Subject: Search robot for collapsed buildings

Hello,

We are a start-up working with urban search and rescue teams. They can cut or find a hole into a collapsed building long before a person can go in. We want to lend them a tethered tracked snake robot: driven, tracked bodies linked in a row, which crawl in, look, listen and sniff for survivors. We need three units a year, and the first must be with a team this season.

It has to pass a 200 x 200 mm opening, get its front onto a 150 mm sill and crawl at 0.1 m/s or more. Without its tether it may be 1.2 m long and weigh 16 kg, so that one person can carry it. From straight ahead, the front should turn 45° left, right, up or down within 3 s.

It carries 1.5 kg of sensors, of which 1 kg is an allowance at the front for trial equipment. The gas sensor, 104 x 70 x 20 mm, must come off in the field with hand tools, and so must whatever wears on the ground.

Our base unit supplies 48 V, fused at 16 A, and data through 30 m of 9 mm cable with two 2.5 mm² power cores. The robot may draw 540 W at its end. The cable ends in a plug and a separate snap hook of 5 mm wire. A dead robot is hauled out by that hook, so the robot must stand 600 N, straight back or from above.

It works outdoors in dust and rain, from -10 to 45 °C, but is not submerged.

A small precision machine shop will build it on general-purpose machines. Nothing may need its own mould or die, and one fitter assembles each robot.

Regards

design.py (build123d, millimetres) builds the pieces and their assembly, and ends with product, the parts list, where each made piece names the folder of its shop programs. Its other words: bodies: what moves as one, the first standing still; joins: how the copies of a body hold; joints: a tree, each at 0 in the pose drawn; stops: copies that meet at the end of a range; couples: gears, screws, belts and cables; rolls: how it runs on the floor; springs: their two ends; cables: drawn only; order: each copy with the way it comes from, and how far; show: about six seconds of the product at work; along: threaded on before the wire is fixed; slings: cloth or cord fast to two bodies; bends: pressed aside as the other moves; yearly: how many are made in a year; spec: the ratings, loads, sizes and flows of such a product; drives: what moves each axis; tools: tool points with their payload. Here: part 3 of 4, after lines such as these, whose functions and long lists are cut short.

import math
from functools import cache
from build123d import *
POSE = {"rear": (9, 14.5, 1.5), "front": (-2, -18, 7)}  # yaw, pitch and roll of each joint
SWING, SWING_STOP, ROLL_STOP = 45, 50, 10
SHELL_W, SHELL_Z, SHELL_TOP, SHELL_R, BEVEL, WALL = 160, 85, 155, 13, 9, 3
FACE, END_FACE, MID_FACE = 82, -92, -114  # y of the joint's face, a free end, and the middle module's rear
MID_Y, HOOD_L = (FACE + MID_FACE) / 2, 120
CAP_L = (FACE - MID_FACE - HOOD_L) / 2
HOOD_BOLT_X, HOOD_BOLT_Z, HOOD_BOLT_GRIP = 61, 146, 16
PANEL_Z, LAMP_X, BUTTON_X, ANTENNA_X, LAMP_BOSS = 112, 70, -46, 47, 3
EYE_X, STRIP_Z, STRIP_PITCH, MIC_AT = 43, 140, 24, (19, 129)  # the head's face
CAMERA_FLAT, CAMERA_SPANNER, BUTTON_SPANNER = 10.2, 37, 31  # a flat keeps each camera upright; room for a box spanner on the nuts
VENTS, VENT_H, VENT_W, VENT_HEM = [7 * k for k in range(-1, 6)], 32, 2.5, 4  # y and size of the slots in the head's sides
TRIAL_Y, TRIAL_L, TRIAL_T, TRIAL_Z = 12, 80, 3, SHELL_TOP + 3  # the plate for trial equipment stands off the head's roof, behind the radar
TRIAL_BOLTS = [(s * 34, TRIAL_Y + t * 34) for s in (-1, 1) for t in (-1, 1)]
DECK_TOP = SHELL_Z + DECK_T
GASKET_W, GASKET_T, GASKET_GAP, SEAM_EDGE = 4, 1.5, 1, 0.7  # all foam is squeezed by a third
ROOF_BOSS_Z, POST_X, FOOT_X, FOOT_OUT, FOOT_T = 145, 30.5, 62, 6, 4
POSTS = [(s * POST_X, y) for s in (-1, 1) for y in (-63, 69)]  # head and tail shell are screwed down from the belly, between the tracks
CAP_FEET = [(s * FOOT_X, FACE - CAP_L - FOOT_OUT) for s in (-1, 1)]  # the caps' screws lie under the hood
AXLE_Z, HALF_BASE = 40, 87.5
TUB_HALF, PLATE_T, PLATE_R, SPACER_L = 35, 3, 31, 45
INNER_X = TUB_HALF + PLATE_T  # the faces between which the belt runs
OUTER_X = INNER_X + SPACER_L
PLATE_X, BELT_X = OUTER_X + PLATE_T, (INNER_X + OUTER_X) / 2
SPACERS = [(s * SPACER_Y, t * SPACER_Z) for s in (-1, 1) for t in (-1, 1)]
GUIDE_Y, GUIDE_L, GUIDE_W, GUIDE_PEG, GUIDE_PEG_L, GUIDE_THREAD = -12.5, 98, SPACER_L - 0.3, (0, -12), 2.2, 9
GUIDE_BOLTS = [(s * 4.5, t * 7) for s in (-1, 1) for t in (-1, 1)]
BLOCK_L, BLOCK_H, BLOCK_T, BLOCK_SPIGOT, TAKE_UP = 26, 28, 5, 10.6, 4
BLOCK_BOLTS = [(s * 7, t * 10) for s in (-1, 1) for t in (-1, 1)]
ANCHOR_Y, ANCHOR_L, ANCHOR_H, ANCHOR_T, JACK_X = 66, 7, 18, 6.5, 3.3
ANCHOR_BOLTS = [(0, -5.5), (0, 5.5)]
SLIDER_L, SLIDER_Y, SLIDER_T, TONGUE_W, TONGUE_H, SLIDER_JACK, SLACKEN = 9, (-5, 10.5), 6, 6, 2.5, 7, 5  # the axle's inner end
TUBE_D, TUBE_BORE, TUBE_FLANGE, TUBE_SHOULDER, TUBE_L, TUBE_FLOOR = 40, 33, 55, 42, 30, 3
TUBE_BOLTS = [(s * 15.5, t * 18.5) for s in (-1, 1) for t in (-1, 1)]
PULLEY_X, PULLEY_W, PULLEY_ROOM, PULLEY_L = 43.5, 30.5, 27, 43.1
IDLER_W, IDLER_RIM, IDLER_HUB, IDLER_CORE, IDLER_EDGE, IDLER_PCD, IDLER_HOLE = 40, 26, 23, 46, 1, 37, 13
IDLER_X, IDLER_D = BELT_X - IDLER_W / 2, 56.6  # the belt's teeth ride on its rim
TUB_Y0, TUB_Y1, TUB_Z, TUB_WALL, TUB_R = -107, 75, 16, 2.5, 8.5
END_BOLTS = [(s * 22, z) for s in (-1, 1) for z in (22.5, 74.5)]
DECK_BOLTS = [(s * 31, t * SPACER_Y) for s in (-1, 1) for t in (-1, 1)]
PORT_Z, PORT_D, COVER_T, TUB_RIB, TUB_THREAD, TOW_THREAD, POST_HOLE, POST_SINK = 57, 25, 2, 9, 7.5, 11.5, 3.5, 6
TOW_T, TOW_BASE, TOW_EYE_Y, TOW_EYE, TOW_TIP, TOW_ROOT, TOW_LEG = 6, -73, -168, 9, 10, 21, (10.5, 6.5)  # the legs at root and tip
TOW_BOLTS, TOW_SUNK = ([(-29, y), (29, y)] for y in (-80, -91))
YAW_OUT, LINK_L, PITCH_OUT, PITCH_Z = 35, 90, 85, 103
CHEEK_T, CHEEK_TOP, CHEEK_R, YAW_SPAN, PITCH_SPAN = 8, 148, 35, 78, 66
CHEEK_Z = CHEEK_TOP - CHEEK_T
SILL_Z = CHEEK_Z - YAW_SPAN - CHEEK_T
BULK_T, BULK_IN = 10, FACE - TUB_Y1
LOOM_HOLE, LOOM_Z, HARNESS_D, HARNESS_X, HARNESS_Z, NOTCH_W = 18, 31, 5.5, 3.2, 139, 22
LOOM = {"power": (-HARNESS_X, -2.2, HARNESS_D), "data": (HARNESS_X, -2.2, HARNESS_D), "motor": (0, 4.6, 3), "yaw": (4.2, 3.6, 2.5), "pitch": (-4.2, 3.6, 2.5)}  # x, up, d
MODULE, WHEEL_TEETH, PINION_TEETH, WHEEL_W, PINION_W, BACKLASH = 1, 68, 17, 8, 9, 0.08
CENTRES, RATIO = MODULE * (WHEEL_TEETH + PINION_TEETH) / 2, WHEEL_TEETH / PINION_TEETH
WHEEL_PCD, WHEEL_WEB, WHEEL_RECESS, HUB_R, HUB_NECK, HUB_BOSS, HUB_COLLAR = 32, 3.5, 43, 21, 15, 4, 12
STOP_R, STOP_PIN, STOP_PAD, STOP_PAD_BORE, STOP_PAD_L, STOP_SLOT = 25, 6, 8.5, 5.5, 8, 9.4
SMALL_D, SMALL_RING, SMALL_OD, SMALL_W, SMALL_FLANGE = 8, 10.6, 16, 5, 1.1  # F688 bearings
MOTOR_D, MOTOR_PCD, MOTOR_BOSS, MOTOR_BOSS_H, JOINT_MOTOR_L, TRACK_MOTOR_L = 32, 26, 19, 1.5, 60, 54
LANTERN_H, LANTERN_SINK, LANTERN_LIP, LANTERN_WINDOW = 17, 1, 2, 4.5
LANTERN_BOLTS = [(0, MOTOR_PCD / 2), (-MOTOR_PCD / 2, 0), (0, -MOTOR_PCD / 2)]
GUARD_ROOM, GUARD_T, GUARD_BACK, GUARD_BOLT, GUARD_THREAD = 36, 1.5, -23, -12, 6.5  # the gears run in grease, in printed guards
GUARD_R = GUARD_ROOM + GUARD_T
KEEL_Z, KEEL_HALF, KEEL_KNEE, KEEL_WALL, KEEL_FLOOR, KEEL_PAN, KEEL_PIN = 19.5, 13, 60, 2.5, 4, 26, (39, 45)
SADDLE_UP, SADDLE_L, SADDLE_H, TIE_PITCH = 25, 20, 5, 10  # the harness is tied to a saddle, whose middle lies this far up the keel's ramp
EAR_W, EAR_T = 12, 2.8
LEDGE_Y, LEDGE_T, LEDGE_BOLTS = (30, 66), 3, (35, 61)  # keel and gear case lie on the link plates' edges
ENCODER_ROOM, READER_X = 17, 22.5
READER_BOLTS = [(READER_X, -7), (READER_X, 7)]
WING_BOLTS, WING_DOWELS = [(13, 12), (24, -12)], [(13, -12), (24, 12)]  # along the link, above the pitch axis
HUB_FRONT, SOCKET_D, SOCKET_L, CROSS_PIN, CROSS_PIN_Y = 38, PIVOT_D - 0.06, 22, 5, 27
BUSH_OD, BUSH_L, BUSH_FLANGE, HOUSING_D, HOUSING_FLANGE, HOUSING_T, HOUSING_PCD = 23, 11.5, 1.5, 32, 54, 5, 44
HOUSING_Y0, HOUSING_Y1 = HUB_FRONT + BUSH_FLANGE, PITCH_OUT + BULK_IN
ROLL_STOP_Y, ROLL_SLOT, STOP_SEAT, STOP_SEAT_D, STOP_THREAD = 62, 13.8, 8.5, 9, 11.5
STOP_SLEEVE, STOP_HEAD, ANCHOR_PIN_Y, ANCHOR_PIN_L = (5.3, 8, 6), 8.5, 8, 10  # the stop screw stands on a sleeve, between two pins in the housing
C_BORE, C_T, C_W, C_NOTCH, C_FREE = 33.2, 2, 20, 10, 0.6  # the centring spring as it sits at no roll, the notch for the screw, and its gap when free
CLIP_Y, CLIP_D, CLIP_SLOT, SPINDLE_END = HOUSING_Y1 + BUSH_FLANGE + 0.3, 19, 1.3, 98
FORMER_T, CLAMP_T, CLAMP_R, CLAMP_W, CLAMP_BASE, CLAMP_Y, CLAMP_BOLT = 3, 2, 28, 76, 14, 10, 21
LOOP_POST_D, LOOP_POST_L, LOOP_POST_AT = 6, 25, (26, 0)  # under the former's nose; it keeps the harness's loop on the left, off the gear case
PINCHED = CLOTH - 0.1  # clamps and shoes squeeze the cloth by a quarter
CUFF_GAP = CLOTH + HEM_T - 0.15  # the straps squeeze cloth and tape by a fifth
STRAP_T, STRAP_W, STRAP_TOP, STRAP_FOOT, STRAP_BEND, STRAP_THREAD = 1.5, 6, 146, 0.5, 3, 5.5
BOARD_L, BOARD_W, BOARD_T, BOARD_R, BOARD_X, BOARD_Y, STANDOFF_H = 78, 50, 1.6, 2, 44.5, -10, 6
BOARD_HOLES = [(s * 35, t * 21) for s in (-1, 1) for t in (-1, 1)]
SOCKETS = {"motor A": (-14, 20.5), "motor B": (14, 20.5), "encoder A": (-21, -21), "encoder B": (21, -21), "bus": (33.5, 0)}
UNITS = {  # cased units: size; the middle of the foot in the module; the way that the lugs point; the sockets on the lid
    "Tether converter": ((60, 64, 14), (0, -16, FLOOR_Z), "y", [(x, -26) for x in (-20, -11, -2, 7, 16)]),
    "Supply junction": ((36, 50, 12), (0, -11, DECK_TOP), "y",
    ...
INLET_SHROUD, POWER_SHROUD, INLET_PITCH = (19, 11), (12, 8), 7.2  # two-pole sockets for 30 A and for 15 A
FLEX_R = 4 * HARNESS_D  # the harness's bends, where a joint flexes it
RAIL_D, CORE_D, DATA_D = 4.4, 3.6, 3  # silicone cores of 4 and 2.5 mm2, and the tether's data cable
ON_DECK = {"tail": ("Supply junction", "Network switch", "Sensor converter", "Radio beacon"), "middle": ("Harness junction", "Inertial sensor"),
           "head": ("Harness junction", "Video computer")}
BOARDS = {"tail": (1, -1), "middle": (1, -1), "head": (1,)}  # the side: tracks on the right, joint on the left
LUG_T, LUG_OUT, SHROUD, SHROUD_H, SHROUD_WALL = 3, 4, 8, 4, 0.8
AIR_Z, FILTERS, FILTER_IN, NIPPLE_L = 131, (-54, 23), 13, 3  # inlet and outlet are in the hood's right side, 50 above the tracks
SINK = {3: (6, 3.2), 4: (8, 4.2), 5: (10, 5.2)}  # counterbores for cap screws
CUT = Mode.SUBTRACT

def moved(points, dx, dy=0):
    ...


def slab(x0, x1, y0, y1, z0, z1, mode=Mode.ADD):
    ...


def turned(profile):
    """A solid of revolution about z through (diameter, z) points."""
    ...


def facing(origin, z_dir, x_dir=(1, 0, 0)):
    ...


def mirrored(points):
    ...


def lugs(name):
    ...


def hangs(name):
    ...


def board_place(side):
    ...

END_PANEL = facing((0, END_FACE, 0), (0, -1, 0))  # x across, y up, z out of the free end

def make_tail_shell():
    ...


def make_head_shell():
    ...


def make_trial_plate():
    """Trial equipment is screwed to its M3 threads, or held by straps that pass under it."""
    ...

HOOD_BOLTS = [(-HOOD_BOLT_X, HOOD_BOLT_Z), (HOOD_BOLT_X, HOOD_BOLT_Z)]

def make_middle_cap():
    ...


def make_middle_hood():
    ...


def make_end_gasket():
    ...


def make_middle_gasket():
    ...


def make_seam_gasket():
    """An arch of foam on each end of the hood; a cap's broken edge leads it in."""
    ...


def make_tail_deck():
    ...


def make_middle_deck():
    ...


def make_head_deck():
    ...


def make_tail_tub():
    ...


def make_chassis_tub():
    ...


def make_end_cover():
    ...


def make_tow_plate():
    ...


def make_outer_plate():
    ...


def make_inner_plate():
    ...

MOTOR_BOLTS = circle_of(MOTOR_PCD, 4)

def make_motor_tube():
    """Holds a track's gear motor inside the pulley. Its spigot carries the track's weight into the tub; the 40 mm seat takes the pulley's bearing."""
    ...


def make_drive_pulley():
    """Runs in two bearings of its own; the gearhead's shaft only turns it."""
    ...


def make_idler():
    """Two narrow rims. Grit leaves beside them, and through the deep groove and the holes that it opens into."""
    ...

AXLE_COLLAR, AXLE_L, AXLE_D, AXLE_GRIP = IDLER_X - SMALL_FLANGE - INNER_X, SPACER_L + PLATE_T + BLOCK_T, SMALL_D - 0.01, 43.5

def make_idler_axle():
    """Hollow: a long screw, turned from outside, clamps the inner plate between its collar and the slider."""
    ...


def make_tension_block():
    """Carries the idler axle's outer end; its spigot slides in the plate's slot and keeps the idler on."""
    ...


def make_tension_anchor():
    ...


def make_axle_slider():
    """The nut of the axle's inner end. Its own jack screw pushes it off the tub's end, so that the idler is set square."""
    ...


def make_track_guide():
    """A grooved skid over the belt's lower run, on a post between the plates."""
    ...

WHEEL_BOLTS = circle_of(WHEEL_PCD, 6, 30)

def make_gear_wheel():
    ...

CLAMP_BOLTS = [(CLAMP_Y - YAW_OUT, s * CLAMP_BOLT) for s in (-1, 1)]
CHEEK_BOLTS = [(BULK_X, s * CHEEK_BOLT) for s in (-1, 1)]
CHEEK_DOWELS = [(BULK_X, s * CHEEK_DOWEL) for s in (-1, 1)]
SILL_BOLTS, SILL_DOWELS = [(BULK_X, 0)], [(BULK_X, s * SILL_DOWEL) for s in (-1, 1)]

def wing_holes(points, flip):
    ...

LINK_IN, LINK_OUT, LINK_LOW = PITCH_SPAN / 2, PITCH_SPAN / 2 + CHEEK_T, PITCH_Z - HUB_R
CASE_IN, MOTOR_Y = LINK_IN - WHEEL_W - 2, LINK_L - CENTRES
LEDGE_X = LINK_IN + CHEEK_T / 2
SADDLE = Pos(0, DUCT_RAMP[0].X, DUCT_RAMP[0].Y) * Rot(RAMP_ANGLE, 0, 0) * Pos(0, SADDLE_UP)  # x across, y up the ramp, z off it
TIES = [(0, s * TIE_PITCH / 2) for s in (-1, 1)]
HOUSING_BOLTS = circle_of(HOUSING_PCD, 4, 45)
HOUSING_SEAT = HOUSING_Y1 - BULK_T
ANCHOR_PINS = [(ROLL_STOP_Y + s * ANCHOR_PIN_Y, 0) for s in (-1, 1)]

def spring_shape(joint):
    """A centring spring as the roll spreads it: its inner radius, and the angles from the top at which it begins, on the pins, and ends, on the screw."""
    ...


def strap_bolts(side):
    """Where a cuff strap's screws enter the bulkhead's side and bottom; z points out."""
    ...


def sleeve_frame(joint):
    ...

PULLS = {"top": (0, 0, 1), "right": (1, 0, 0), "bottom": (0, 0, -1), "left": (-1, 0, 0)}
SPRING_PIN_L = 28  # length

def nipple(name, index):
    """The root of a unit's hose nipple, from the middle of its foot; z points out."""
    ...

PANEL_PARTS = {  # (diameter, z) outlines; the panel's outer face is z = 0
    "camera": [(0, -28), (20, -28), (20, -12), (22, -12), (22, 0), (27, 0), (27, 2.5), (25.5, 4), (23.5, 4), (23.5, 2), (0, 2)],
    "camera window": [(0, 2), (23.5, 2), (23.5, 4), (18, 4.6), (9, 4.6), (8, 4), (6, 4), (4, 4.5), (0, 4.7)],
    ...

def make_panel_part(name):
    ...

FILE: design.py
@cache
def make_camera():
    with BuildPart() as part:
        add(make_panel_part("camera"))
        slab(-6, 6, CAMERA_FLAT, 12, -12, 0, CUT)
    return part.part


@cache
def make_lamp_strip():
    with BuildPart() as part:
        slab(-1.5 * STRIP_PITCH - 5, 1.5 * STRIP_PITCH + 5, -3.5, 3.5, -1.6, 0)
        with Locations(*[(k * STRIP_PITCH, 0) for k in (-1.5, -0.5, 0.5, 1.5)]):
            add(turned([(0, 0), (5, 0), (5, 3), (3.5, 4.2), (0, 4.6)]))
    return part.part


@cache
def make_tether_grip():
    with BuildPart() as part:
        add(make_panel_part("tether grip"))
        Torus(4.8, 1.5, rotation=(0, 90, 0))
    return part.part


SNAP_HOOK_L = 50  # length over all
SNAP_HOOK_WIRE = 5  # wire diameter
SNAP_HOOK_WIDE = 25  # width of the wide end
SNAP_HOOK_EYE = 8  # inner width of the narrow end
SNAP_HOOK_LOW = 8.5  # height of the gate's rivet
SNAP_HOOK_TIP = 27.5  # height of the hook's end, where the gate closes


def make_snap_hook_hook():
    small, big = (SNAP_HOOK_EYE + SNAP_HOOK_WIRE) / 2, (SNAP_HOOK_WIDE - SNAP_HOOK_WIRE) / 2  # radii of the two ends, to the wire's middle
    high = SNAP_HOOK_L - 1.5 * SNAP_HOOK_WIRE - big
    turn = 180 + 2 * math.degrees(math.atan2(big - small, high - SNAP_HOOK_EYE / 2))
    with BuildPart() as hook:
        with BuildLine(Plane.XZ):  # from the gate's tip over the wide end, down the back and round to the rivet
            Line((small, SNAP_HOOK_TIP), (small, high))
            top = CenterArc((small - big, high), big, 0, turn)
            end = CenterArc((0, SNAP_HOOK_EYE / 2), small, turn, 360 - turn)
            Line(top @ 1, end @ 0)
            Line(end @ 1, (small, SNAP_HOOK_LOW + SNAP_HOOK_WIRE / 2))
        with BuildSketch(Plane((small, 0, SNAP_HOOK_LOW + SNAP_HOOK_WIRE / 2))):
            Circle(SNAP_HOOK_WIRE / 2)
        sweep()
        with Locations(*[(small, s * SNAP_HOOK_WIRE * 0.68, z) for s in (-1, 1) for z in (SNAP_HOOK_LOW + SNAP_HOOK_WIRE * 0.25, SNAP_HOOK_TIP - SNAP_HOOK_WIRE * 0.1)]):
            Box(2 * SNAP_HOOK_WIRE, SNAP_HOOK_WIRE, 2 * SNAP_HOOK_WIRE, mode=Mode.SUBTRACT)  # both ends are flattened, to go into the gate's forks
        with Locations((small - 0.83 * SNAP_HOOK_WIRE, 0, SNAP_HOOK_TIP + 0.45 * SNAP_HOOK_WIRE)):
            Box(2 * SNAP_HOOK_WIRE, SNAP_HOOK_WIRE, 0.44 * SNAP_HOOK_WIRE, mode=Mode.SUBTRACT)  # the notch that holds the gate's pin under load
        with Locations(Location((small, 0, SNAP_HOOK_LOW), (90, 0, 0))):
            Cylinder(0.175 * SNAP_HOOK_WIRE + 0.05, SNAP_HOOK_WIRE, mode=Mode.SUBTRACT)
    return hook.part


def make_snap_hook_gate():
    with BuildPart() as gate:
        with Locations(((SNAP_HOOK_EYE + SNAP_HOOK_WIRE) / 2, 0, SNAP_HOOK_LOW)):
            with Locations((0, 0, -SNAP_HOOK_WIRE / 2)):
                Cylinder(SNAP_HOOK_WIRE / 2, SNAP_HOOK_TIP - SNAP_HOOK_LOW + 1.34 * SNAP_HOOK_WIRE, align=(Align.CENTER, Align.CENTER, Align.MIN))
            Box(2 * SNAP_HOOK_WIRE, 0.4 * SNAP_HOOK_WIRE, 1.56 * SNAP_HOOK_WIRE, mode=Mode.SUBTRACT)  # fork round the rivet
            with Locations((0, 0, SNAP_HOOK_TIP - SNAP_HOOK_LOW - 0.15 * SNAP_HOOK_WIRE)):
                Box(2 * SNAP_HOOK_WIRE, 0.4 * SNAP_HOOK_WIRE, 2 * SNAP_HOOK_WIRE, align=(Align.CENTER, Align.CENTER, Align.MIN), mode=Mode.SUBTRACT)  # fork round the hook's end
            with Locations(Location((0, 0, 0), (90, 0, 0))):
                Cylinder(0.175 * SNAP_HOOK_WIRE, SNAP_HOOK_WIRE)  # rivet
            with Locations(Location((0, 0, SNAP_HOOK_TIP - SNAP_HOOK_LOW + 0.45 * SNAP_HOOK_WIRE), (90, 0, 0))):
                Cylinder(0.15 * SNAP_HOOK_WIRE, SNAP_HOOK_WIRE * 0.95)  # pin that hooks into the notch
    return gate.part

# ---------------------------------------------------------------- where each copy stands, what holds it, and when it goes in
PLACES, BODIES, JOINS, JOINTS, COUPLES, DRIVES, STOPS, SPRINGS, SLINGS, BENDS, CABLES = {}, {"tail": []}, [], [], [], [], [], [], [], [], []
SCREWS = {"ISO7380": "Button screw", "ISO4762": "Cap screw", "ISO10642": "Countersunk screw"}
BUTTON, CAP, SUNK = SCREWS
FLIP = Rot(180, 0, 0)
X, Y, Z = (1, 0, 0), (0, 1, 0), (0, 0, 1)


def point(place, *at):
    return [round(v, 3) for v in (place * Pos(*at)).position]


def way(place, direction=Z, sign=1):
    return [round(sign * v, 5) for v in (place * Pos(*direction)).position - place.position]


def put(piece, place, body):
    PLACES.setdefault(piece, []).append(place)
    name = f"{piece}-{len(PLACES[piece])}"
    BODIES.setdefault(body, []).append(name)
    return name


def step(copies, place=None, travel=30, direction=Z, sign=1):
    """A step of the order: the copies come in against the place's z axis."""
    copies = [copies] if isinstance(copies, str) else copies
    return {"put": copies, "from": way(place, direction, sign), "travel": travel} if place else {"put": copies}


def group(name, steps, place=None, travel=30, direction=Z, sign=1):
    return [{"group": name, "steps": steps}, step("@" + name, place, travel, direction, sign)]


def several(piece, place, at, body, travel, join=None):
    """Copies at points of a face, as one step."""
    copies = [put(piece, place * Pos(x, y), body) for x, y in at]
    JOINS.extend([copy, *join] for copy in copies if join)
    return step(copies, place, travel)


def screws(standard, d, length, place, at, body, sunk=0):
    return several(f"{SCREWS[standard]} M{d}x{length}, thread lock", place, at, body, length + sunk + 2)


def along_path(copy, place, *moves):
    """A step with several straight moves, listed from the copy's place outward."""
    return {"put": [copy], "path": [way(place, move) for move in moves]}


def bearing(name, place, seat, outer_body, inner_body, shaft=None, sign=-1):
    """A ring is pressed into the seat and onto the shaft that are named, and slides in the others."""
    outer, inner = put(f"{name} outer ring", place, outer_body), put(f"{name} inner ring", place, inner_body)
    JOINS.extend([ring, on, "press"] for ring, on in ((outer, seat), (inner, shaft)) if on)
    return step([outer, inner], place, 10, sign=sign)


def inserts(place, at, seat, body):
    return several("Insert M3", place, at, body, 6, (seat, "press"))  # knurled, and melted in


def hinge(name, on, moves, place, direction=Z, **more):
    JOINTS.append({"name": name, "type": "hinge", "on": on, "moves": moves, "at": point(place, 0, 0, 0), "axis": way(place, direction), **more})


def lay_unit(name, frame, body):
    x, y, z = UNITS[name][1]
    place = frame * Pos(x, y, z) * Rot(180 * hangs(name), 0, 180 * ((body, name) == ("head", "Harness junction")))  # its inlet looks at the joint behind
    return [step(put(name, place, body), place, 70), screws(BUTTON, 3, 8 if hangs(name) else 6, place * Pos(0, 0, LUG_T), moved(lugs(name), -x, -y), body)]


TRACK_FACE = INNER_X + TUBE_L - TUBE_FLOOR  # x of a track motor's face
TRACK_SHAFT, JOINT_SHAFT, JACK_L, INNER_JACK_L = PULLEY_X + PULLEY_L - TRACK_FACE, 22, 16, 20


def lay_track(body, frame, side):
    """The steps of one track unit."""
    name = f"{body} {'right' if side * (-1 if body == 'head' else 1) > 0 else 'left'}"
    drive, idler = f"{name} drive", f"{name} idler"
    out = lambda y, x: frame * facing((side * x, y, AXLE_Z), (side, 0, 0), Y)  # z outward, x toward the idler
    flat = lambda x: frame * facing((side * x, 0, AXLE_Z), X, Y)  # the same way up on both sides
    wheel, outside = (lambda x: out(-HALF_BASE, x)), out(0, PLATE_X)

    inner = put("Inner track plate", flat(TUB_HALF + PLATE_T * (side < 0)), body)
    tube, axle = put("Motor tube", wheel(INNER_X), body), put("Idler axle", out(HALF_BASE, INNER_X), body)
    face = wheel(TRACK_FACE)
    motor, shaft = put("Track gear motor", face, body), put("Track motor shaft", face, drive)
    inner_jack = out(TUB_Y1 + INNER_JACK_L, TUB_HALF - SLIDER_T / 2) * Pos(0, side * SLIDER_JACK) * Rot(0, 90, 0)
    steps = group(f"{name} carrier", [
        step(inner), step(axle, face, 10), step(put("Axle slider", out(HALF_BASE, TUB_HALF) * Rot(0, 0, 180 * (side < 0)), body), face, 8, sign=-1),
        screws(CAP, 3, 50, out(HALF_BASE, INNER_X + AXLE_GRIP), [(0, 0)], body, AXLE_L - AXLE_GRIP), screws(CAP, 3, INNER_JACK_L, inner_jack, [(0, 0)], body)], face, 15)
    steps += group(f"{name} motor", [step(tube), step([motor, shaft], face, 60, sign=-1), screws(BUTTON, 3, 8, wheel(INNER_X + TUBE_L), MOTOR_BOLTS, body)], face, 60)
    steps.append(screws(BUTTON, 3, 12, wheel(INNER_X + PLATE_T), TUBE_BOLTS, body))

    pulley, roller = put("Drive pulley", wheel(PULLEY_X), drive), put("Idler", out(HALF_BASE, IDLER_X), idler)
    belt = put("Track belt", flat(BELT_X), body)
    guide = put("Track guide", frame * facing((side * (OUTER_X - GUIDE_W), GUIDE_Y, AXLE_Z), (side, 0, 0), (0, side, 0)), body)
    outer = put("Outer track plate", flat(OUTER_X + PLATE_T * (side < 0)), body)
    jack = out(ANCHOR_Y, PLATE_X + JACK_X) * Rot(0, -90, 0) * Rot(0, 0, 90)
    steps += group(f"{name} pulley", [step(pulley), bearing("Pulley bearing", wheel(PULLEY_X), pulley, drive, body),
                                      bearing("Stub bearing", wheel(PULLEY_X + PULLEY_L - SMALL_W + SMALL_FLANGE), None, body, drive, pulley, 1)], face, 50)
    steps += group(f"{name} idler wheel", [step(roller), bearing("Small bearing", out(HALF_BASE, IDLER_X), roller, idler, body),
                                           bearing("Small bearing", out(HALF_BASE, IDLER_X + IDLER_W) * FLIP, roller, idler, body)], face, 60)
    # With the idler slid back, the belt is laid round the pulley and its guide is worked over the idler's rim. Both jack screws then
    # set the tension, a like number of turns each (the inner one by a ball-end key past the idler), before the axle's and the block's screws are tightened
    steps += [step(guide, face, 55), {"put": [belt], "in_place": "wound"}, several("Plate spacer", out(0, INNER_X), SPACERS, body, 50)]
    steps += group(f"{name} cover", [step(outer), step(put("Tension anchor", out(ANCHOR_Y, PLATE_X), body), face, 10),
                                     screws(BUTTON, 3, 8, out(ANCHOR_Y, OUTER_X) * FLIP, ANCHOR_BOLTS, body)], face, 20)
    steps += [screws(CAP, 3, 60, outside, SPACERS, body), screws(BUTTON, 3, 10, outside, moved(GUIDE_BOLTS, GUIDE_Y), body),
              step(put("Tension block", out(HALF_BASE, PLATE_X), body), face, 15), screws(BUTTON, 3, 8, out(HALF_BASE, PLATE_X + BLOCK_T), BLOCK_BOLTS, body),
              step(put("Jack nut", jack * Pos(0, 0, ANCHOR_L / 2), body), face, 10),
              several("Jack screw", jack * Pos(0, 0, JACK_L - (HALF_BASE - BLOCK_L / 2 - ANCHOR_Y)), [(0, 0)], body, JACK_L + 2)]
    left = (1, 0, 0) if body == "head" else (-1, 0, 0)  # turning about it drives the robot ahead
    hinge(drive, body, drive, frame * Pos(side * PULLEY_X, -HALF_BASE, AXLE_Z), left)
    hinge(idler, body, idler, frame * Pos(side * PULLEY_X, HALF_BASE, AXLE_Z), left)
    COUPLES.append({"follows": idler, "drive": drive, "between": [roller, pulley], "belt": belt})
    DRIVES.append({"joint": drive, "by": [motor, shaft], "rated": 2.5, "peak": 5, "speed": 216})
    return steps


def lay_axis(name, frame, angle, span, on, moves, hub_piece, pivot_piece, cheeks):
    """A driven pivot. frame: on the inner face of the wheel's cheek. Gives its hub, and the steps of its four parts."""
    cheek, far_cheek = cheeks
    turning, far, pinion_body = frame * Rot(0, 0, angle), frame * Pos(0, 0, -span) * FLIP, f"{name} pinion"
    wheel_at, foot = turning * Pos(0, 0, -WHEEL_W - 1), turning * Pos(0, 0, -span)
    hub, wheel, pivot = put(hub_piece, wheel_at, moves), put("Gear wheel", wheel_at, moves), put(pivot_piece, foot, moves)
    ring = put("Joint encoder ring", foot, moves)
    rotor = [step(pivot), step(hub, frame, span), step(wheel, frame, 25), screws(CAP, 4, 10, wheel_at * Pos(0, 0, WHEEL_WEB), WHEEL_BOLTS, moves), step(ring, frame, 25, sign=-1)]

    face = frame * Pos(-CENTRES, 0, -LANTERN_H)
    spun, lip = face * Rot(0, 0, 180 - RATIO * angle), Pos(0, 0, LANTERN_LIP)
    motor, shaft, pinion = put("Joint gear motor", face, on), put("Joint motor shaft", spun, pinion_body), put("Pinion", spun * lip, pinion_body)
    pin, pad = put("Stop pin", frame * Pos(STOP_R, 0, -STOP_PAD_L - 0.5), on), put("Stop pad", frame * Pos(STOP_R, 0, -STOP_PAD_L), on)
    near = [step(cheek), bearing("Pivot bearing", frame, cheek, on, moves, pivot), bearing("Pinion bearing", frame * Pos(-CENTRES, 0, LANTERN_SINK), cheek, on, pinion_body),
            step(pin, frame, 12, sign=-1), step(pad, frame, 12, sign=-1)]
    drive = [step([motor, shaft]), step(put("Motor lantern", face, on), frame, 25)]
    drive += group(f"{name} pinion", [step(pinion), bearing("Pinion bearing", face * lip, None, on, pinion_body, pinion)], frame, 25)
    drive = group(f"{name} motor", drive, frame, 30, sign=-1) + [screws(SUNK, 3, 30, frame * Pos(-CENTRES, 0, CHEEK_T), LANTERN_BOLTS, on)]
    other = [step(far_cheek), bearing("Pivot bearing", far, far_cheek, on, moves, pivot), step(put("Joint encoder reader", far * FLIP, on), frame, 10),
             screws(BUTTON, 3, 10, far * FLIP * Pos(0, 0, 4), READER_BOLTS, on)]
    JOINS.extend([[hub, pivot, "glue"], [ring, pivot, "glue"], [pin, cheek, "press"], [pad, pin, "press"]])
    hinge(name, on, moves, frame * Pos(0, 0, -span / 2), range=[-SWING - angle, SWING - angle])
    hinge(pinion_body, on, pinion_body, face)
    COUPLES.append({"follows": pinion_body, "drive": name, "ratio": -RATIO, "between": [pinion, wheel]})
    DRIVES.append({"joint": name, "by": [motor, shaft], "rated": 21, "peak": 42, "speed": 18})
    return hub, rotor, near, drive, other


def joint_frames(joint, behind):
    """The face of the module behind, the link at its yaw axis, the pitch hub, and the face of the module ahead."""
    yaw, pitch, roll = POSE[joint]
    face = behind * Pos(0, FACE)
    link = face * Pos(0, YAW_OUT) * Rot(0, 0, yaw)
    hub = link * Pos(0, LINK_L, PITCH_Z) * Rot(pitch, 0, 0)
    return face, link, hub, hub * Rot(0, roll, 0) * Pos(0, PITCH_OUT, -PITCH_Z)


def lay_joint(joint, frame, behind, ahead):
    """Gives the steps on the module behind, on the module ahead, those that couple them, and the sleeve's."""
    (yaw, pitch, roll), (face, link, hub_at, far_face) = POSE[joint], joint_frames(joint, frame)
    link_body, hub_body = f"{joint} link", f"{joint} hub"
    yaw_at, pitch_at = face * Pos(0, YAW_OUT, CHEEK_Z) * Rot(0, 0, 90), link * facing((PITCH_SPAN / 2, LINK_L, PITCH_Z), X, Y)
    low, left = yaw_at * Pos(0, 0, -YAW_SPAN) * FLIP, pitch_at * Pos(0, 0, -PITCH_SPAN) * FLIP
    top, bottom = put("Top cheek", yaw_at, behind), put("Bottom cheek", low, behind)
    plates = put("Drive link plate", pitch_at, link_body), put("Encoder link plate", left, link_body)
    block, yaw_rotor, yaw_near, yaw_drive, yaw_other = lay_axis(f"{joint} yaw", yaw_at, yaw, YAW_SPAN, behind, link_body, "Cross block", "Yaw pivot", (top, bottom))
    hub, pitch_rotor, pitch_near, pitch_drive, pitch_other = lay_axis(f"{joint} pitch", pitch_at, pitch, PITCH_SPAN, link_body, hub_body, "Pitch hub", "Pitch pivot", plates)

    along = lambda place: place * facing((0, 0, 0), Y, (-1, 0, 0))  # z along the robot, y up
    spindle_at, housing_at = along(hub_at), along(hub_at * Rot(0, roll, 0))
    spindle, pin = put("Roll spindle", spindle_at, hub_body), put("Cross pin", hub_at * Pos(0, CROSS_PIN_Y, SPRING_PIN_L / 2) * Rot(0, 0, 90), hub_body)
    pitch_rotor += [step(spindle, spindle_at, 30), step(pin, hub_at, 35)]
    JOINS.extend([[spindle, hub, "press"], [pin, hub, "press"]])
    yaw_rotor.append(step(put("Yaw guard", yaw_at, behind), yaw_at, 65, X))

    dowels = lambda place, at, seat, body: several("Dowel 4x14", place, at, body, 16, (seat, "press"))
    on_block = lambda place, flip: [dowels(place * Pos(0, 0, -7), wing_holes(WING_DOWELS, flip), block, link_body),
                                    screws(CAP, 4, 10, place * Pos(0, 0, CHEEK_T - SINK[4][1]), wing_holes(WING_BOLTS, flip), link_body)]
    linkage = pitch_near + group(f"{joint} pitch rotor", pitch_rotor, pitch_at, 20, sign=-1) + pitch_drive
    linkage += group(f"{joint} yaw rotor", yaw_rotor, pitch_at, 70, (-1, 0, 0)) + on_block(pitch_at, 1)
    linkage += group(f"{joint} encoder side", pitch_other, left, 25) + on_block(left, -1)
    ledge_at = lambda way, sides: (link * facing((0, 0, PITCH_Z + way * (HUB_R + LEDGE_T)), (0, 0, way)), [(s * LEDGE_X, way * y) for s in sides for y in LEDGE_BOLTS])
    linkage += [step(put("Gear case", link, link_body), link, 40), screws(SUNK, 3, 8, *ledge_at(1, (1,)), link_body)]
    swivel = yaw_near + group(f"{joint} linkage", linkage, yaw_at, 20, sign=-1) + yaw_drive
    swivel += [screws(SUNK, 3, 8, yaw_at * facing((GUARD_BOLT, s * GUARD_R, CHEEK_T / 2), (0, s, 0)), [(0, 0)], behind) for s in (-1, 1)]

    wall = along(face * Pos(0, -BULK_IN))
    yaw_wall = put("Yaw bulkhead", wall, behind)
    sill, crest = low * FLIP, yaw_at
    first = [step(yaw_wall, wall, 20), several("Loom grommet", wall, [(0, LOOM_Z)], behind, 15, (yaw_wall, "snap")), screws(CAP, 4, 16, wall * Pos(0, 0, BULK_T), END_BOLTS, behind)]
    first += group(f"{joint} lower bearing", yaw_other, yaw_at, 100)
    first += [dowels(sill * Pos(0, 0, -CHEEK_T - 7), SILL_DOWELS, yaw_wall, behind), screws(CAP, 5, 10, sill * Pos(0, 0, -SINK[5][1]), SILL_BOLTS, behind)]
    gasket = put("Fork gasket", wall, behind)
    JOINS.append([gasket, yaw_wall, "glue"])
    first += [step(gasket, yaw_at, 90), *group(f"{joint} swivel", swivel, yaw_at, 110)]
    first += [dowels(crest * Pos(0, 0, -7), CHEEK_DOWELS, yaw_wall, behind), screws(CAP, 4, 12, crest * Pos(0, 0, CHEEK_T - SINK[4][1]), CHEEK_BOLTS, behind)]
    keel, waist = put("Link keel", link, link_body), [link * facing((s * KEEL_HALF, *KEEL_PIN), (s, 0, 0), Y) for s in (-1, 1)]
    # The harness is tied into the keel at its mark, which sets the service loop; its free end goes up between pitch motor and hub as the keel goes on
    ties = [put("Harness tie", link * SADDLE * Pos(at), link_body) for at in TIES]
    JOINS.extend([tie, keel, "tie"] for tie in ties)
    first += group(f"{joint} keel", [step(keel), *[inserts(place, [(0, 0)], keel, link_body) for place in waist], {"put": ties, "in_place": "tied"}], link, 90, sign=-1)
    first.append(screws(SUNK, 3, 8, *ledge_at(-1, (-1, 1)), link_body))

    back = far_face * Rot(0, 0, 180)  # the module ahead, looking back at the joint
    far_wall, former_at = along(back * Pos(0, -BULK_IN)), back * Pos(0, YAW_OUT, CHEEK_TOP - FORMER_T) * Rot(0, 0, 90)
    roll_wall, housing, former = put("Roll bulkhead", far_wall, ahead), put("Roll housing", housing_at, ahead), put("Sleeve former", former_at, ahead)
    ends = housing_at * Pos(0, 0, HOUSING_Y0) * FLIP, housing_at * Pos(0, 0, HOUSING_Y1)
    bushes = [put("Roll bush", end, ahead) for end in ends]
    JOINS.extend([bush, housing, "press"] for bush in bushes)  # they are sold oversize for a 23 H7 bore
    second = [step(roll_wall, far_wall, 20), screws(CAP, 4, 16, far_wall * Pos(0, 0, BULK_T), END_BOLTS, ahead)]
    pins = several("Spring anchor pin", housing_at * Plane.ZX.location * Pos(0, 0, BUSH_OD / 2), ANCHOR_PINS, ahead, 12, (housing, "press"))
    second += group(f"{joint} roll bearing", [step(housing), *[step(bush, end, 15) for bush, end in zip(bushes, ends)], pins], far_wall, 20)
    second.append(screws(CAP, 4, 12, housing_at * Pos(0, 0, HOUSING_SEAT - HOUSING_T) * FLIP, HOUSING_BOLTS, ahead))
    spring_at, (radius, *tips) = housing_at * Pos(0, 0, ROLL_STOP_Y), spring_shape(joint)
    spring = put(f"{joint.title()} centring spring", spring_at, ahead)
    second.append(step(spring, housing_at, 35, sign=-1))  # held open with circlip pliers
    on_pins, on_screw = (point(spring_at * Rot(0, 0, angle), 0, radius + C_T / 2, 0) for angle in tips)
    SPRINGS.append({"copy": spring, "from": [ahead, on_pins], "to": [hub_body, on_screw], "window": True})

    clip = put("Spindle circlip", spindle_at * Pos(0, 0, CLIP_Y), hub_body)
    seat = hub_at * Pos(0, ROLL_STOP_Y, STOP_SEAT)
    stop = screws(CAP, 5, 16, seat * Pos(0, 0, STOP_SLEEVE[2]), [(0, 0)], hub_body)
    couple = [step(clip, spindle_at, 8), step(put("Stop sleeve", seat, hub_body), seat, 15), stop, step(put("Harness grommet", far_wall * Pos(0, HARNESS_Z), ahead), former_at, 15)]
    former_top, post = former_at * Pos(0, 0, FORMER_T), put("Loop post", former_at * Pos(*LOOP_POST_AT, -LOOP_POST_L), ahead)
    couple += group(f"{joint} former", [step(post), step(former, former_at, 10), screws(SUNK, 3, 10, former_top, [LOOP_POST_AT], ahead)], former_at, 40)
    couple.append(screws(SUNK, 3, 10, former_top, CHEEK_BOLTS, ahead))
    JOINS.append([clip, spindle, "snap"])
    # Undriven: the spring holds it at zero, until the ground rolls a module against its neighbour
    hinge(f"{joint} roll", hub_body, ahead, housing_at * Pos(0, 0, ROLL_STOP_Y), range=[-ROLL_STOP - roll, ROLL_STOP - roll], holds_by="load")
    STOPS.extend({"joint": f"{joint} roll", "at": s * ROLL_STOP - roll, "between": [stop["put"][0], housing]} for s in (-1, 1))

    cloth = face * sleeve_frame(joint)
    panels = {panel: put(f"{joint.title()} sleeve {panel}", cloth, link_body) for panel in PULLS}
    JOINS.extend([copy, panels[other], "sew"] for copy, other in zip(panels.values(), ("right", "bottom", "left", "top")))
    SLINGS.extend([copy, behind, ahead] for copy in panels.values())
    sewing = [step(copy, cloth, 60, PULLS[panel]) for panel, copy in panels.items()]
    for edge, body in ((wall, behind), (far_wall, ahead)):
        hem = put("Cuff hem", edge * Pos(0, 0, BULK_IN), body)
        JOINS.append([hem, panels["bottom"], "sew"])
        sewing.append(step(hem, edge, 10, sign=-1))
    sleeve = [{"group": f"{joint} sleeve", "steps": sewing}, {"put": [f"@{joint} sleeve"], "in_place": "threaded"}]
    for end, edge, body in ((face, wall, behind), (back, far_wall, ahead)):
        place = end * Pos(0, YAW_OUT, CHEEK_TOP + PINCHED) * Rot(0, 0, 90)
        sleeve += [step(put("Sleeve clamp", place, body), place, 10), screws(BUTTON, 3, 6, place * Pos(0, 0, CLAMP_T), CLAMP_BOLTS, body)]
        for side in (-1, 1):
            sleeve.append(step(put("Cuff strap", edge * Pos(0, 0, BULK_IN) * Rot(0, 180 * (side < 0), 0), body), edge, 40, (side, 0, 0)))
            sleeve += [screws(BUTTON, 3, 6, edge * bolt * Pos(0, 0, CUFF_GAP + STRAP_T), [(0, 0)], body) for bolt in strap_bolts(side)]
    sleeve.append(step(put("Keel shoe", link, link_body), link, 45, sign=-1))
    sleeve += [screws(SUNK, 3, 8, place * Pos(0, 0, PINCHED + EAR_T), [(0, 0)], link_body) for place in waist]
    return first, second, couple, sleeve


def panel_part(name, place, body, nut=None, wall=WALL, front=None, behind=32, below=0):
    """A fitting that goes through a wall from outside, with its nut behind; in a shell the nut may come up from below."""
    copies = [put(name, place, body)] + ([put(front, place, "button" if name == "Push button" else body)] if front else [])
    JOINS.extend([copy, copies[0], "glue"] for copy in copies[1:] if name != "Push button")
    steps = [step(copies, place, 40)]
    if nut:
        copy = put(nut, place * Pos(0, 0, -wall) * FLIP * Rot(0, 0, 30), body)
        steps.append(along_path(copy, place, (0, 0, -behind), (0, -below, 0)) if below else step(copy, place, behind, sign=-1))
    return steps


def lay_chassis(body, frame):
    """Tub, deck and what is screwed to them. All that shuts a tub (deck, cover, bulkheads, tow plate, track plates, motor tubes) is bedded in
    flange sealant that stays soft, and the boards are lacquered."""
    tail = body == "tail"
    steps = [step(put("Tail tub" if tail else "Chassis tub", frame, body))] + (lay_unit("Tether converter", frame, body) if tail else [])
    if body != "middle":
        cover = frame * facing((0, TUB_Y0, 0), (0, -1, 0))
        port = cover * Pos(0, PORT_Z, COVER_T)
        steps += group(f"{body} end", [step(put("End cover", cover, body)), *panel_part("Tether socket" if tail else "Vent plug", port, body, "Panel nut M16", COVER_T)], cover, 25)
        steps.append(screws(BUTTON, 4, 10, cover * Pos(0, 0, COVER_T), END_BOLTS, body))
    if tail:
        steps += [step(put("Tow plate", frame * Pos(0, 0, SHELL_Z - TOW_T), body), frame, 10), screws(SUNK, 4, 16, frame * Pos(0, 0, SHELL_Z), TOW_SUNK, body)]
    top = frame * Pos(0, 0, DECK_TOP)
    steps += [step(put(f"{body.title()} deck", frame * Pos(0, 0, SHELL_Z), body), frame, 10), screws(BUTTON, 3, 8, top, DECK_BOLTS, body)]
    if tail:
        steps.append(screws(CAP, 4, 16, top, TOW_BOLTS, body))
    return steps


def lay_electrics(body, frame):
    steps = []
    for side in BOARDS[body]:
        place = frame * board_place(side)
        steps += [several("Board standoff", place * Pos(0, 0, -STANDOFF_H), BOARD_HOLES, body, 8), step(put("Drive board", place, body), place, 10),
                  screws(BUTTON, 3, 6, place * Pos(0, 0, BOARD_T), BOARD_HOLES, body)]
    for name in ON_DECK[body]:
        steps += lay_unit(name, frame, body)
    return steps


def lay_shell(body, frame):
    """The shell with what it carries, built aside. Each of its screws is reached with the tracks on."""
    under, panel = frame * Pos(0, 0, DECK_TOP) * FLIP, frame * END_PANEL
    hung = lambda name, seat: [inserts(frame * Pos(0, 0, ROOF_BOSS_Z) * FLIP, mirrored(lugs(name)), seat, body), *lay_unit(name, frame, body)]
    stuck = lambda piece, place, seat: several(piece, place, [(0, 0)], body, 70, (seat, "glue"))
    gate = lambda end, seat: stuck("Gate gasket", end * FLIP, seat)
    seal = lambda piece, place: (copy := put(piece, place * Pos(0, 0, DECK_TOP), body), JOINS.append([copy, f"{body.title()} deck-1", "glue"]))[0]
    if body == "middle":
        ends = (frame, frame * Pos(0, 2 * MID_Y) * Rot(0, 0, 180))
        steps, hood = [step([seal("Middle gasket", end) for end in ends], frame, 80)], put("Middle hood", frame, body)
        for k, end in enumerate(ends):
            cap = put("Middle cap", end, body)
            steps += group(f"middle cap {k + 1}", [step(cap), gate(end, cap)], frame, 80) + [screws(BUTTON, 3, 8, end * Pos(0, 0, DECK_TOP + FOOT_T), CAP_FEET, body)]
        seams = [end * facing((0, FACE - CAP_L, 0), Y, (-1, 0, 0)) for end in ends]
        nose = [step(hood)] + [s for seam in seams for s in (inserts(seam, HOOD_BOLTS, hood, body), stuck("Seam gasket", seam * Pos(0, 0, -GASKET_GAP), hood))]
        for y in FILTERS:
            nose += panel_part("Air filter", frame * facing((SHELL_W / 2, y, AIR_Z), X, Y), body, "Panel nut M12", behind=15)
        steps += group("nose hood", nose + hung("Electronic nose", hood) + hung("Air pump", hood), frame, 80)
        return steps + [screws(CAP, 3, 20, seam * Pos(0, 0, HOOD_BOLT_GRIP), HOOD_BOLTS, body, CAP_L - HOOD_BOLT_GRIP) for seam in seams]

    case = put(f"{body.title()} shell", frame, body)
    steps, at = [step(case), inserts(under, mirrored(POSTS), case, body), gate(frame, case)], lambda x, z=PANEL_Z, out=0: panel * Pos(x, z, out)
    if body == "head":
        for name, place in (("Lamp strip", at(0, STRIP_Z, -WALL)), ("Microphone", at(*MIC_AT, -WALL)), ("Speaker", at(0, out=-WALL))):
            steps.append(along_path(put(name, place, body), frame, (0, 12, 0), (0, 0, -70)))
            JOINS.append([f"{name}-1", case, "glue"])
        for side in (-1, 1):
            membrane = put("Vent membrane", frame * facing((side * (SHELL_W / 2 - WALL), VENTS[3], PANEL_Z), (-side, 0, 0), Y), body)
            steps.append(along_path(membrane, frame, (-20 * side, 0, 0), (0, 0, -70)))
            JOINS.append([membrane, case, "glue"])
        steps += hung("Radar", case)
        roof = frame * Pos(0, 0, TRIAL_Z)
        steps += [inserts(roof, TRIAL_BOLTS, case, body), step(put("Trial plate", roof, body), roof, 20),
                  screws(BUTTON, 3, 8, roof * Pos(0, 0, TRIAL_T), TRIAL_BOLTS, body)]
    for x in (-LAMP_X, LAMP_X):
        steps += panel_part("Lamp", at(x, out=LAMP_BOSS), body, front="Lamp lens")
        JOINS.append([steps[-1]["put"][0], case, "glue"])  # bedded in silicone, which seals it
    steps += panel_part("Video camera", at(0 if body == "tail" else EYE_X), body, "Panel nut M22", front="Video camera window", below=50)
    if body == "tail":
        steps += panel_part("Push button", at(BUTTON_X), body, "Panel nut M19", front="Push button cap") + panel_part("Antenna socket", at(ANTENNA_X), body, "Antenna nut")
        JOINTS.append({"name": "button", "type": "slide", "on": body, "moves": "button", "at": point(at(BUTTON_X), 0, 0, 0), "axis": way(panel, sign=-1), "range": [0, 2.5]})
    else:
        steps += panel_part("Infrared camera", at(-EYE_X), body, "Panel nut M22", front="Infrared camera window", below=50)
    belly = screws(CAP, 3, 70, frame * Pos(0, 0, TUB_Z + POST_SINK) * FLIP, mirrored(POSTS), body, POST_SINK)
    return [step(seal("End gasket", frame), frame, 80), *group(f"{body} housing", steps, frame, 80), belly]


TAIL = Pos(0, 0, 0)
MIDDLE = joint_frames("rear", TAIL)[-1] * Pos(0, -MID_FACE)
HEAD = joint_frames("front", MIDDLE)[-1] * Pos(0, FACE) * Rot(0, 0, 180)
FRAMES = {"tail": TAIL, "middle": MIDDLE, "head": HEAD}
HOOK_BOW = (SNAP_HOOK_WIDE - SNAP_HOOK_WIRE) / 2
HOOK_CENTRE = ((SNAP_HOOK_EYE + SNAP_HOOK_WIRE) / 2 - HOOK_BOW, 0, SNAP_HOOK_L - 1.5 * SNAP_HOOK_WIRE - HOOK_BOW)  # of its wide end
HOOK = Pos(0, TOW_EYE_Y - 0.65, SHELL_Z - TOW_T / 2) * Rot(-90, 0, 0) * Rot(0, 0, 112) * Pos(0, 0, -HOOK_BOW) * Pos(HOOK_CENTRE).inverse()
GRIP = HOOK * FLIP * Pos(0, 0, 3.3)
SOCKET = facing((0, TUB_Y0 - COVER_T, PORT_Z), (0, -1, 0))

chassis = {body: lay_chassis(body, frame) for body, frame in FRAMES.items()}
rear, front = lay_joint("rear", TAIL, "tail", "middle"), lay_joint("front", MIDDLE, "middle", "head")
tracks = [lay_track(body, frame, side) for body, frame in FRAMES.items() for side in (-1, 1)]
electrics, shells = ([lay(body, frame) for body, frame in FRAMES.items()] for lay in (lay_electrics, lay_shell))
ORDER = chassis["tail"] + rear[0]
ORDER += group("middle module", chassis["middle"] + rear[1] + front[0], MIDDLE, 70, Y) + rear[2]
ORDER += group("head module", chassis["head"] + front[1], HEAD, 70, Y, -1) + front[2]
ORDER += rear[3] + front[3] + [s for steps in tracks + electrics + shells for s in steps]
ORDER += [step(put("Tether plug", SOCKET, "tail"), SOCKET, 12),
          {**along_path(put("Snap hook", HOOK, "tail"), HOOK, (-10, 0, 0), (0, 0, -50)), "turn": {"at": point(HOOK, *HOOK_CENTRE), "axis": way(HOOK, Y, -1), "angle": 90}},
          step(put("Snap hook gate", HOOK, "gate"), HOOK, 20, X), {"put": [put("Tether grip", GRIP, "tail")], "in_place": "tied"}]
JOINS += [["Snap hook-1", "Tow plate-1", "linked"], ["Tether grip-1", "Snap hook-1", "tie"]]
# The cloth folds away as a joint bends; guards and keel keep it off the gears, and its waist is pinned clear of the tracks.
PRESSERS = ("Pitch hub", "Roll spindle", "Spindle circlip", "Stop sleeve", "Cap screw M5x16", "Pinion", "Joint motor shaft", "Idler", "Drive pulley", "Small bearing", "Pulley bearing")
for joint, *wheels in (("rear", ("tail", "idler"), ("middle", "drive")), ("front", ("middle", "idler"), ("head", "idler"))):
    near = [f"{joint} hub", f"{joint} yaw pinion"] + [f"{module} {side} {wheel}" for module, wheel in wheels for side in ("left", "right")]
    BENDS += [[f"{joint.title()} sleeve {panel}-1", copy] for panel in PULLS for body in near for copy in BODIES[body] if copy.startswith(PRESSERS)]
hinge("gate", "tail", "gate", HOOK * Pos((SNAP_HOOK_EYE + SNAP_HOOK_WIRE) / 2, 0, SNAP_HOOK_LOW), (0, -1, 0), range=[0, 30])


# ---------------------------------------------------------------- cables but for the tether
# Rails: the base case puts 48 V, fused at 16 A, on the tether; its latching stop button cuts this, and with it all drives.
#   All motors at their peak and all sensors take 21 A at 24 V; the tether's 30 m of 2 x 2.5 mm2 then carry 12.4 A and deliver 42.8 V.
#   48 V 16 A: tether socket > two cores of 2.5 mm2 > tether converter, which limits its output to 27 A. Push button > supply junction > its enable.
#   24 V 25 A: converter > two cores of 4 mm2 (36 A; at 21 A each loses 2.1 W/m and is 10 K warm) > 30 A inlet of the supply junction
#     > its fuses > harness (2 x 1.5 mm2, 13 A; the six motors ahead take 11.8 A at their peak) > middle junction > head junction.
#   12 V 3 A: supply junction > sensor converter > back to the junction and along the data harness; the tail lamps hang on the converter.
# Drives: each board takes 24 V and CAN from its module's junction, and has two three-phase bridges of 2.5 A peak; no motor has a brake.
#   Right board of each module: its two track motors (1.8 A peak), with their Hall sensors in the same cable; its encoder sockets stay free.
#   Left board of tail and middle: yaw and pitch motor (2.3 A peak) of the joint ahead, and the two ring encoders.
#     Its relay, held open by the 24 V, shorts the pitch motor's windings when power fails.
# Data: tether socket > network switch, which serves the tail camera, the beacon with its antenna, CAN and the data harness's Ethernet.
#   Middle junction: inertial sensor and electronic nose, which feeds the air pump.
#   Head junction: video computer, which feeds and reads both cameras, radar, lamps, speaker and microphone.
# The converter's loss, 12 W in use and 28 W at the peak, goes into the tub's floor. Its leads are screwed on before the deck goes on, and come up
#   through the rear hatch. No plug lies in a tub: each is reached with the shell off, and no two sockets of a unit take the same plug.
# Leads to a shell or the hood are 150 longer, so that it can be set aside and unplugged; they are drawn direct
def on(body, frame, *corners):
    return [(body, (frame * Pos(*corner)).position) for corner in corners]


def cable(d, corners, finish="black rubber", flexed=()):
    """Straight runs from corner to corner, with bends of 3.3 diameters' radius, and wider ones at the corners that are flexed."""
    runs = [(b - a).normalized() for (_, a), (_, b) in zip(corners, corners[1:])]
    through = [(*corners[0], runs[0])]
    for (body, corner), before, after in zip(corners[1:], runs, runs[1:]):
        reach = (FLEX_R if (body, corner) in flexed else 3.3 * d) * math.tan(math.radians(before.get_angle(after)) / 2)
        through += [(body, corner - before * reach, before), (body, corner + after * reach, after)]
    through.append((*corners[-1], runs[-1]))
    CABLES.append({"d": d, "finish": finish, "through": [[body, [round(v, 2) for v in at], [round(v, 4) for v in run]] for body, at, run in through]})


def wire(body, d, start, corners, end, finish="black rubber"):
    """Within a module; start and end each give a terminal and the corner before it."""
    cable(d, on(body, FRAMES[body], *start, *corners, *end[::-1]), finish)


def lead(at, **corner):
    """A terminal, and the corner that lies straight off it at the x, y or z given."""
    return at, tuple(corner.get(axis, v) for axis, v in zip("xyz", at))


def plug(side, name, z):
    return lead(point(board_place(side), *SOCKETS[name], BOARD_T), z=z)


def socket(unit, index, z):
    (_, _, height), (x, y, foot), _, sockets = UNITS[unit]
    return lead((*moved(sockets, x, y)[index], foot + (-height if hangs(unit) else height)), z=z)


def fitting(name, x, y, z=PANEL_Z, out=0):
    """The back of a part in a free end's panel."""
    return lead((x, END_FACE - out - PANEL_PARTS[name][0][1], z), y=y)

def loom(name):
    """A cable's straight run through the grommet in a yaw bulkhead."""
    x, up, _ = LOOM[name]
    return [(x, y, LOOM_Z + up) for y in (TUB_Y1 - 7, TUB_Y1 + BULK_T + 7)]


JUNCTION, CONVERTER, NETWORK, SENSOR_RAIL, BEACON, PUMP, COMPUTER, E_NOSE = (
    "Harness junction", "Tether converter", "Network switch", "Sensor converter", "Radio beacon", "Air pump", "Video computer", "Electronic nose")
SUPPLY = "Supply junction"
JUNCTIONS = {"tail": SUPPLY, "middle": JUNCTION, "head": JUNCTION}
RED, BLUE, GREY, DARK = "red rubber", "blue rubber", "grey rubber", "black rubber"
for body in FRAMES:  # a track motor's lead leaves its rear face, and goes up through the deck ahead of it
    rear_face = lambda side, x: lead((side * (TRACK_FACE - TRACK_MOTOR_L), -HALF_BASE, AXLE_Z + 7 * side), x=x)
    wire(body, 3, plug(1, "motor A", 119), [(16, -62, 119), (14, -62, 47), (0, -72, 47)], rear_face(1, 0))
    wire(body, 3, plug(1, "motor B", 114), [(16, -54, 114), (16, -54, 60), (4, -64, 33)], rear_face(-1, 1))
    wire(body, 4, plug(1, "bus", 119), [], socket(JUNCTIONS[body], 5, 119), GREY)

# The harness crosses the yaw axis and is tied to the keel's saddle. From there to the roll bulkhead it is free: it rises between pitch motor and hub
# and swings out to the left in a service loop, which the loop post keeps off the gear case. The loop draws in as the joint pitches down, and never comes taut.
PITCH_LOOP = {("rear", "power"): [(2, 75, 89), (2, 62, 119), (-33, 51, 135), (-40, 95, 134), (-11, 137, 149)],
              ("rear", "data"): [(9, 72, 93), (6, 61, 128), (-28, 61, 135), (-37, 95, 141), (-1, 138, 153)],
              ("front", "power"): [(-1, 71, 92), (-16, 58, 136), (-35, 94, 145), (-11, 145, 126)],
              ("front", "data"): [(7, 70, 91), (-8, 62, 135), (-30, 93, 147), (5, 161, 119)]}
YAW_Y = FACE + YAW_OUT
for joint, behind, ahead in (("rear", "tail", "middle"), ("front", "middle", "head")):
    here, link = (behind, FRAMES[behind]), (f"{joint} link", joint_frames(joint, FRAMES[behind])[1])
    flank = Vector(0, YAW_Y - CENTRES, 79) + Vector(0, -MOTOR_D / 2).rotate(Axis.Z, -30)
    wire(behind, 4, plug(-1, "bus", 121), [], socket(JUNCTIONS[behind], 4, 123), GREY)
    wire(behind, 3, plug(-1, "motor A", 116), [(-14, 38, 116), (-14, 37, 79)], lead(tuple(flank), y=49))
    wire(behind, 2.5, plug(-1, "encoder A", 115), [(-20, 40, 125), (10, 50, 128), (10, 52, 36), *loom("yaw"), (24, 108, 58)], lead((10.5, YAW_Y + READER_X, SILL_Z + CHEEK_T + 2), x=22))
    cable(3, on(*here, *plug(-1, "motor B", 117), (-10, 28, 119), (-11, 30, 60), (-10, 48, 40), *loom("motor"))
          + on(*link, (-2, 40, 38), (-5, 47, 58), *lead((-24, MOTOR_Y, PITCH_Z - MOTOR_D / 2), z=78)[::-1]))
    cable(2.5, on(*here, *plug(-1, "encoder B", 115), (-16, 48, 112), (-14, 52, 36), *loom("pitch"))
          + on(*link, (-7, 42, 34), (-8, 60, 62), (-21, 74, 82), *lead((2 - LINK_IN, LINK_L + READER_X, PITCH_Z - 10.5), z=80)[::-1]))
    for k, (name, side) in enumerate((("power", -1), ("data", 1))):
        inlet = [(side * HARNESS_X, -126, HARNESS_Z), (side * HARNESS_X, -97, HARNESS_Z), (side * 4.5, -72, 119), *socket(JUNCTION, k, 120)[::-1]]
        if ahead == "head":
            inlet = [(-side * HARNESS_X, y, HARNESS_Z) for y in (94, 66)] + [*socket(JUNCTION, 7 - k, HARNESS_Z)[::-1]]
        (inside, outside), (*bow, last) = loom(name), PITCH_LOOP[joint, name]
        tied = [point(SADDLE, side * HARNESS_D / 2, y, SADDLE_H + HARNESS_D / 2) for y in (-SADDLE_UP - 1.5, SADDLE_L / 2 + 3)]
        flexed = on(*here, outside) + on(*link, *tied, *bow) + on(ahead, link[1], last) + on(ahead, FRAMES[ahead], inlet[0])
        cable(HARNESS_D, on(*here, *socket(JUNCTIONS[behind], 6 + k, 121), (side * 4, 44, 122), (side * HARNESS_X, 44, 29), inside) + flexed
              + on(ahead, FRAMES[ahead], *inlet[1:]), "orange rubber", flexed)

INLET_Y = TUB_Y0 - COVER_T - PANEL_PARTS["tether socket"][0][1]
for k, finish in enumerate((RED, DARK)):
    pole = [Vector(at) + Vector((k - 0.5) * INLET_PITCH, 0) for at in socket(SUPPLY, 0, 122)]
    wire("tail", CORE_D, lead((5 * k - 2.5, INLET_Y, PORT_Z - 2), y=-80), [], socket(CONVERTER, 2 + k, PORT_Z - 2), finish)
    wire("tail", RAIL_D, socket(CONVERTER, k, 48), [(5.5 * k - 15, -59, 80), (5.5 * k - 15, -59, 122)], pole, finish)
wire("tail", 2, socket(CONVERTER, 4, 44), [(11, -48, 78), (11, -48, 113)], socket(SUPPLY, 1, 113))
wire("tail", 2, fitting("button", BUTTON_X, -55), [(-19, -30, PANEL_Z)], socket(SUPPLY, 2, PANEL_Z))
wire("tail", DATA_D, lead((0, INLET_Y, PORT_Z + 3), y=-72), [(6, -54, 96), (12, -42, 134)], socket(NETWORK, 0, 134), BLUE)
wire("tail", 3, fitting("camera", 0, -52), [(4, -30, 130)], socket(NETWORK, 1, 124), BLUE)
wire("tail", 3, socket(SUPPLY, 3, 128), [], socket(NETWORK, 2, 128), BLUE)
wire("tail", 2.5, socket(BEACON, 1, 123), [], socket(NETWORK, 3, 124))
wire("tail", 2, fitting("antenna socket", ANTENNA_X, -70), [], socket(BEACON, 0, 110))
wire("tail", 3, socket(SUPPLY, 8, 128), [], socket(SENSOR_RAIL, 2, 126))
wire("tail", 2, fitting("lamp", -LAMP_X, -60, out=LAMP_BOSS), [], socket(SENSOR_RAIL, 0, 120))
wire("tail", 2, fitting("lamp", LAMP_X, -62, out=LAMP_BOSS), [(50, -40, 138)], socket(SENSOR_RAIL, 1, 136))
wire("middle", 3, socket(JUNCTION, 2, 114), [(-24, -50, 110)], socket(E_NOSE, 0, 111))
wire("middle", 3, socket(JUNCTION, 3, 110), [], socket("Inertial sensor", 0, 110), BLUE)
wire("middle", 3, socket(E_NOSE, 1, 111), [], socket(PUMP, 0, 111))
wire("head", 4, socket(JUNCTION, 4, 126), [], socket(COMPUTER, 8, 126), BLUE)
wire("head", 3, fitting("camera", -EYE_X, -56), [(-45, -48, 124)], socket(COMPUTER, 1, 124), BLUE)
wire("head", 3, fitting("camera", EYE_X, -52), [(20, -28, 126)], socket(COMPUTER, 5, 126), BLUE)
wire("head", 3, socket("Radar", 0, 107), [(-10, -30, 107), (-12, -22, 123)], socket(COMPUTER, 2, 125))
wire("head", 2, fitting("lamp", -LAMP_X, -64, out=LAMP_BOSS), [(-62, -46, 120)], socket(COMPUTER, 0, 120))
wire("head", 2, fitting("lamp", LAMP_X, -60, out=LAMP_BOSS), [(50, -20, 134)], socket(COMPUTER, 7, 134))
wire("head", 2, lead((-39, END_FACE + WALL + 1.6, STRIP_Z), y=-76), [(-50, -50, 138)], socket(COMPUTER, 3, 134))
wire("head", 2, fitting("speaker", 0, -72, out=-WALL), [(-22, -73, 128), (-40, -72, 128)], socket(COMPUTER, 4, 130))
wire("head", 2, fitting("microphone", MIC_AT[0], -76, MIC_AT[1], -WALL), [(-20, -73, 134), (-58, -70, 133), (-62, -20, 140)], socket(COMPUTER, 6, 140))

# Air: inlet filter > electronic nose > pump > outlet filter; all of it lifts off with the hood.
tip = lambda unit, index: point(Pos(UNITS[unit][1]) * FLIP * nipple(unit, index), 0, 0, NIPPLE_L)
inlet, outlet = ((SHELL_W / 2 - FILTER_IN, y, AIR_Z) for y in FILTERS)
for ends in ((inlet, tip(E_NOSE, 0)), (tip(E_NOSE, 1), tip(PUMP, 0)), (tip(PUMP, 1), outlet)):
    cable(5, on("middle", MIDDLE, *ends), "clear")

cable(9, on("tail", GRIP, (0, 0, 50), (0, 0, 62)) + on("tail", TAIL, (-6, -320, 66), (-14, -410, 4.5), (-16, -450, 4.5)), "#d8cfc4 rubber")  # the tether runs on for 30 m
# Its data and power cores lie in a service loop beside the plug, 180 long. With the hook swung straight up they need 91, and 45 more for their bends,
# so the hook takes every pull.
SERVICE_LOOP = [(0, -186, 56), (28, -186, 55), (28, -157, 66), (-11, -157, 71), (-11, -206, 71)]
for d, up, finish in ((DATA_D, 3.6, BLUE), (CORE_D, 0, RED), (CORE_D, -3.8, RED)):
    cable(d, on("tail", SOCKET, (0, up, 47)) + on("tail", Pos(0, 0, up), *SERVICE_LOOP) + on("tail", Pos(0, 0, up) * GRIP, (0, -3, 12)), finish)

if __name__ == "__main__":
    assembly = Compound(children=[
        *[place * make_tail_shell() for place in PLACES["Tail shell"]],  # Tail shell
        *[place * make_head_shell() for place in PLACES["Head shell"]],  # Head shell
        *[place * make_trial_plate() for place in PLACES["Trial plate"]],  # Trial plate
        *[place * make_middle_hood() for place in PLACES["Middle hood"]],  # Middle hood
        *[place * make_middle_cap() for place in PLACES["Middle cap"]],  # Middle cap
        *[place * make_end_gasket() for place in PLACES["End gasket"]],  # End gasket
        *[place * make_middle_gasket() for place in PLACES["Middle gasket"]],  # Middle gasket
        *[place * make_seam_gasket() for place in PLACES["Seam gasket"]],  # Seam gasket
        *[place * make_tail_deck() for place in PLACES["Tail deck"]],  # Tail deck
        *[place * make_middle_deck() for place in PLACES["Middle deck"]],  # Middle deck
        *[place * make_head_deck() for place in PLACES["Head deck"]],  # Head deck
        *[place * make_tail_tub() for place in PLACES["Tail tub"]],  # Tail tub
        *[place * make_chassis_tub() for place in PLACES["Chassis tub"]],  # Chassis tub
        *[place * make_end_cover() for place in PLACES["End cover"]],  # End cover
        *[place * make_tow_plate() for place in PLACES["Tow plate"]],  # Tow plate
        *[place * make_outer_plate() for place in PLACES["Outer track plate"]],  # Outer track plate
        *[place * make_inner_plate() for place in PLACES["Inner track plate"]],  # Inner track plate
        *[place * make_motor_tube() for place in PLACES["Motor tube"]],  # Motor tube
        *[place * make_drive_pulley() for place in PLACES["Drive pulley"]],  # Drive pulley
        *[place * make_idler() for place in PLACES["Idler"]],  # Idler
        *[place * make_idler_axle() for place in PLACES["Idler axle"]],  # Idler axle
        *[place * make_tension_block() for place in PLACES["Tension block"]],  # Tension block
        *[place * make_tension_anchor() for place in PLACES["Tension anchor"]],  # Tension anchor
        *[place * make_axle_slider() for place in PLACES["Axle slider"]],  # Axle slider
        *[place * make_track_guide() for place in PLACES["Track guide"]],  # Track guide
        *[place * make_gear_wheel() for place in PLACES["Gear wheel"]],  # Gear wheel
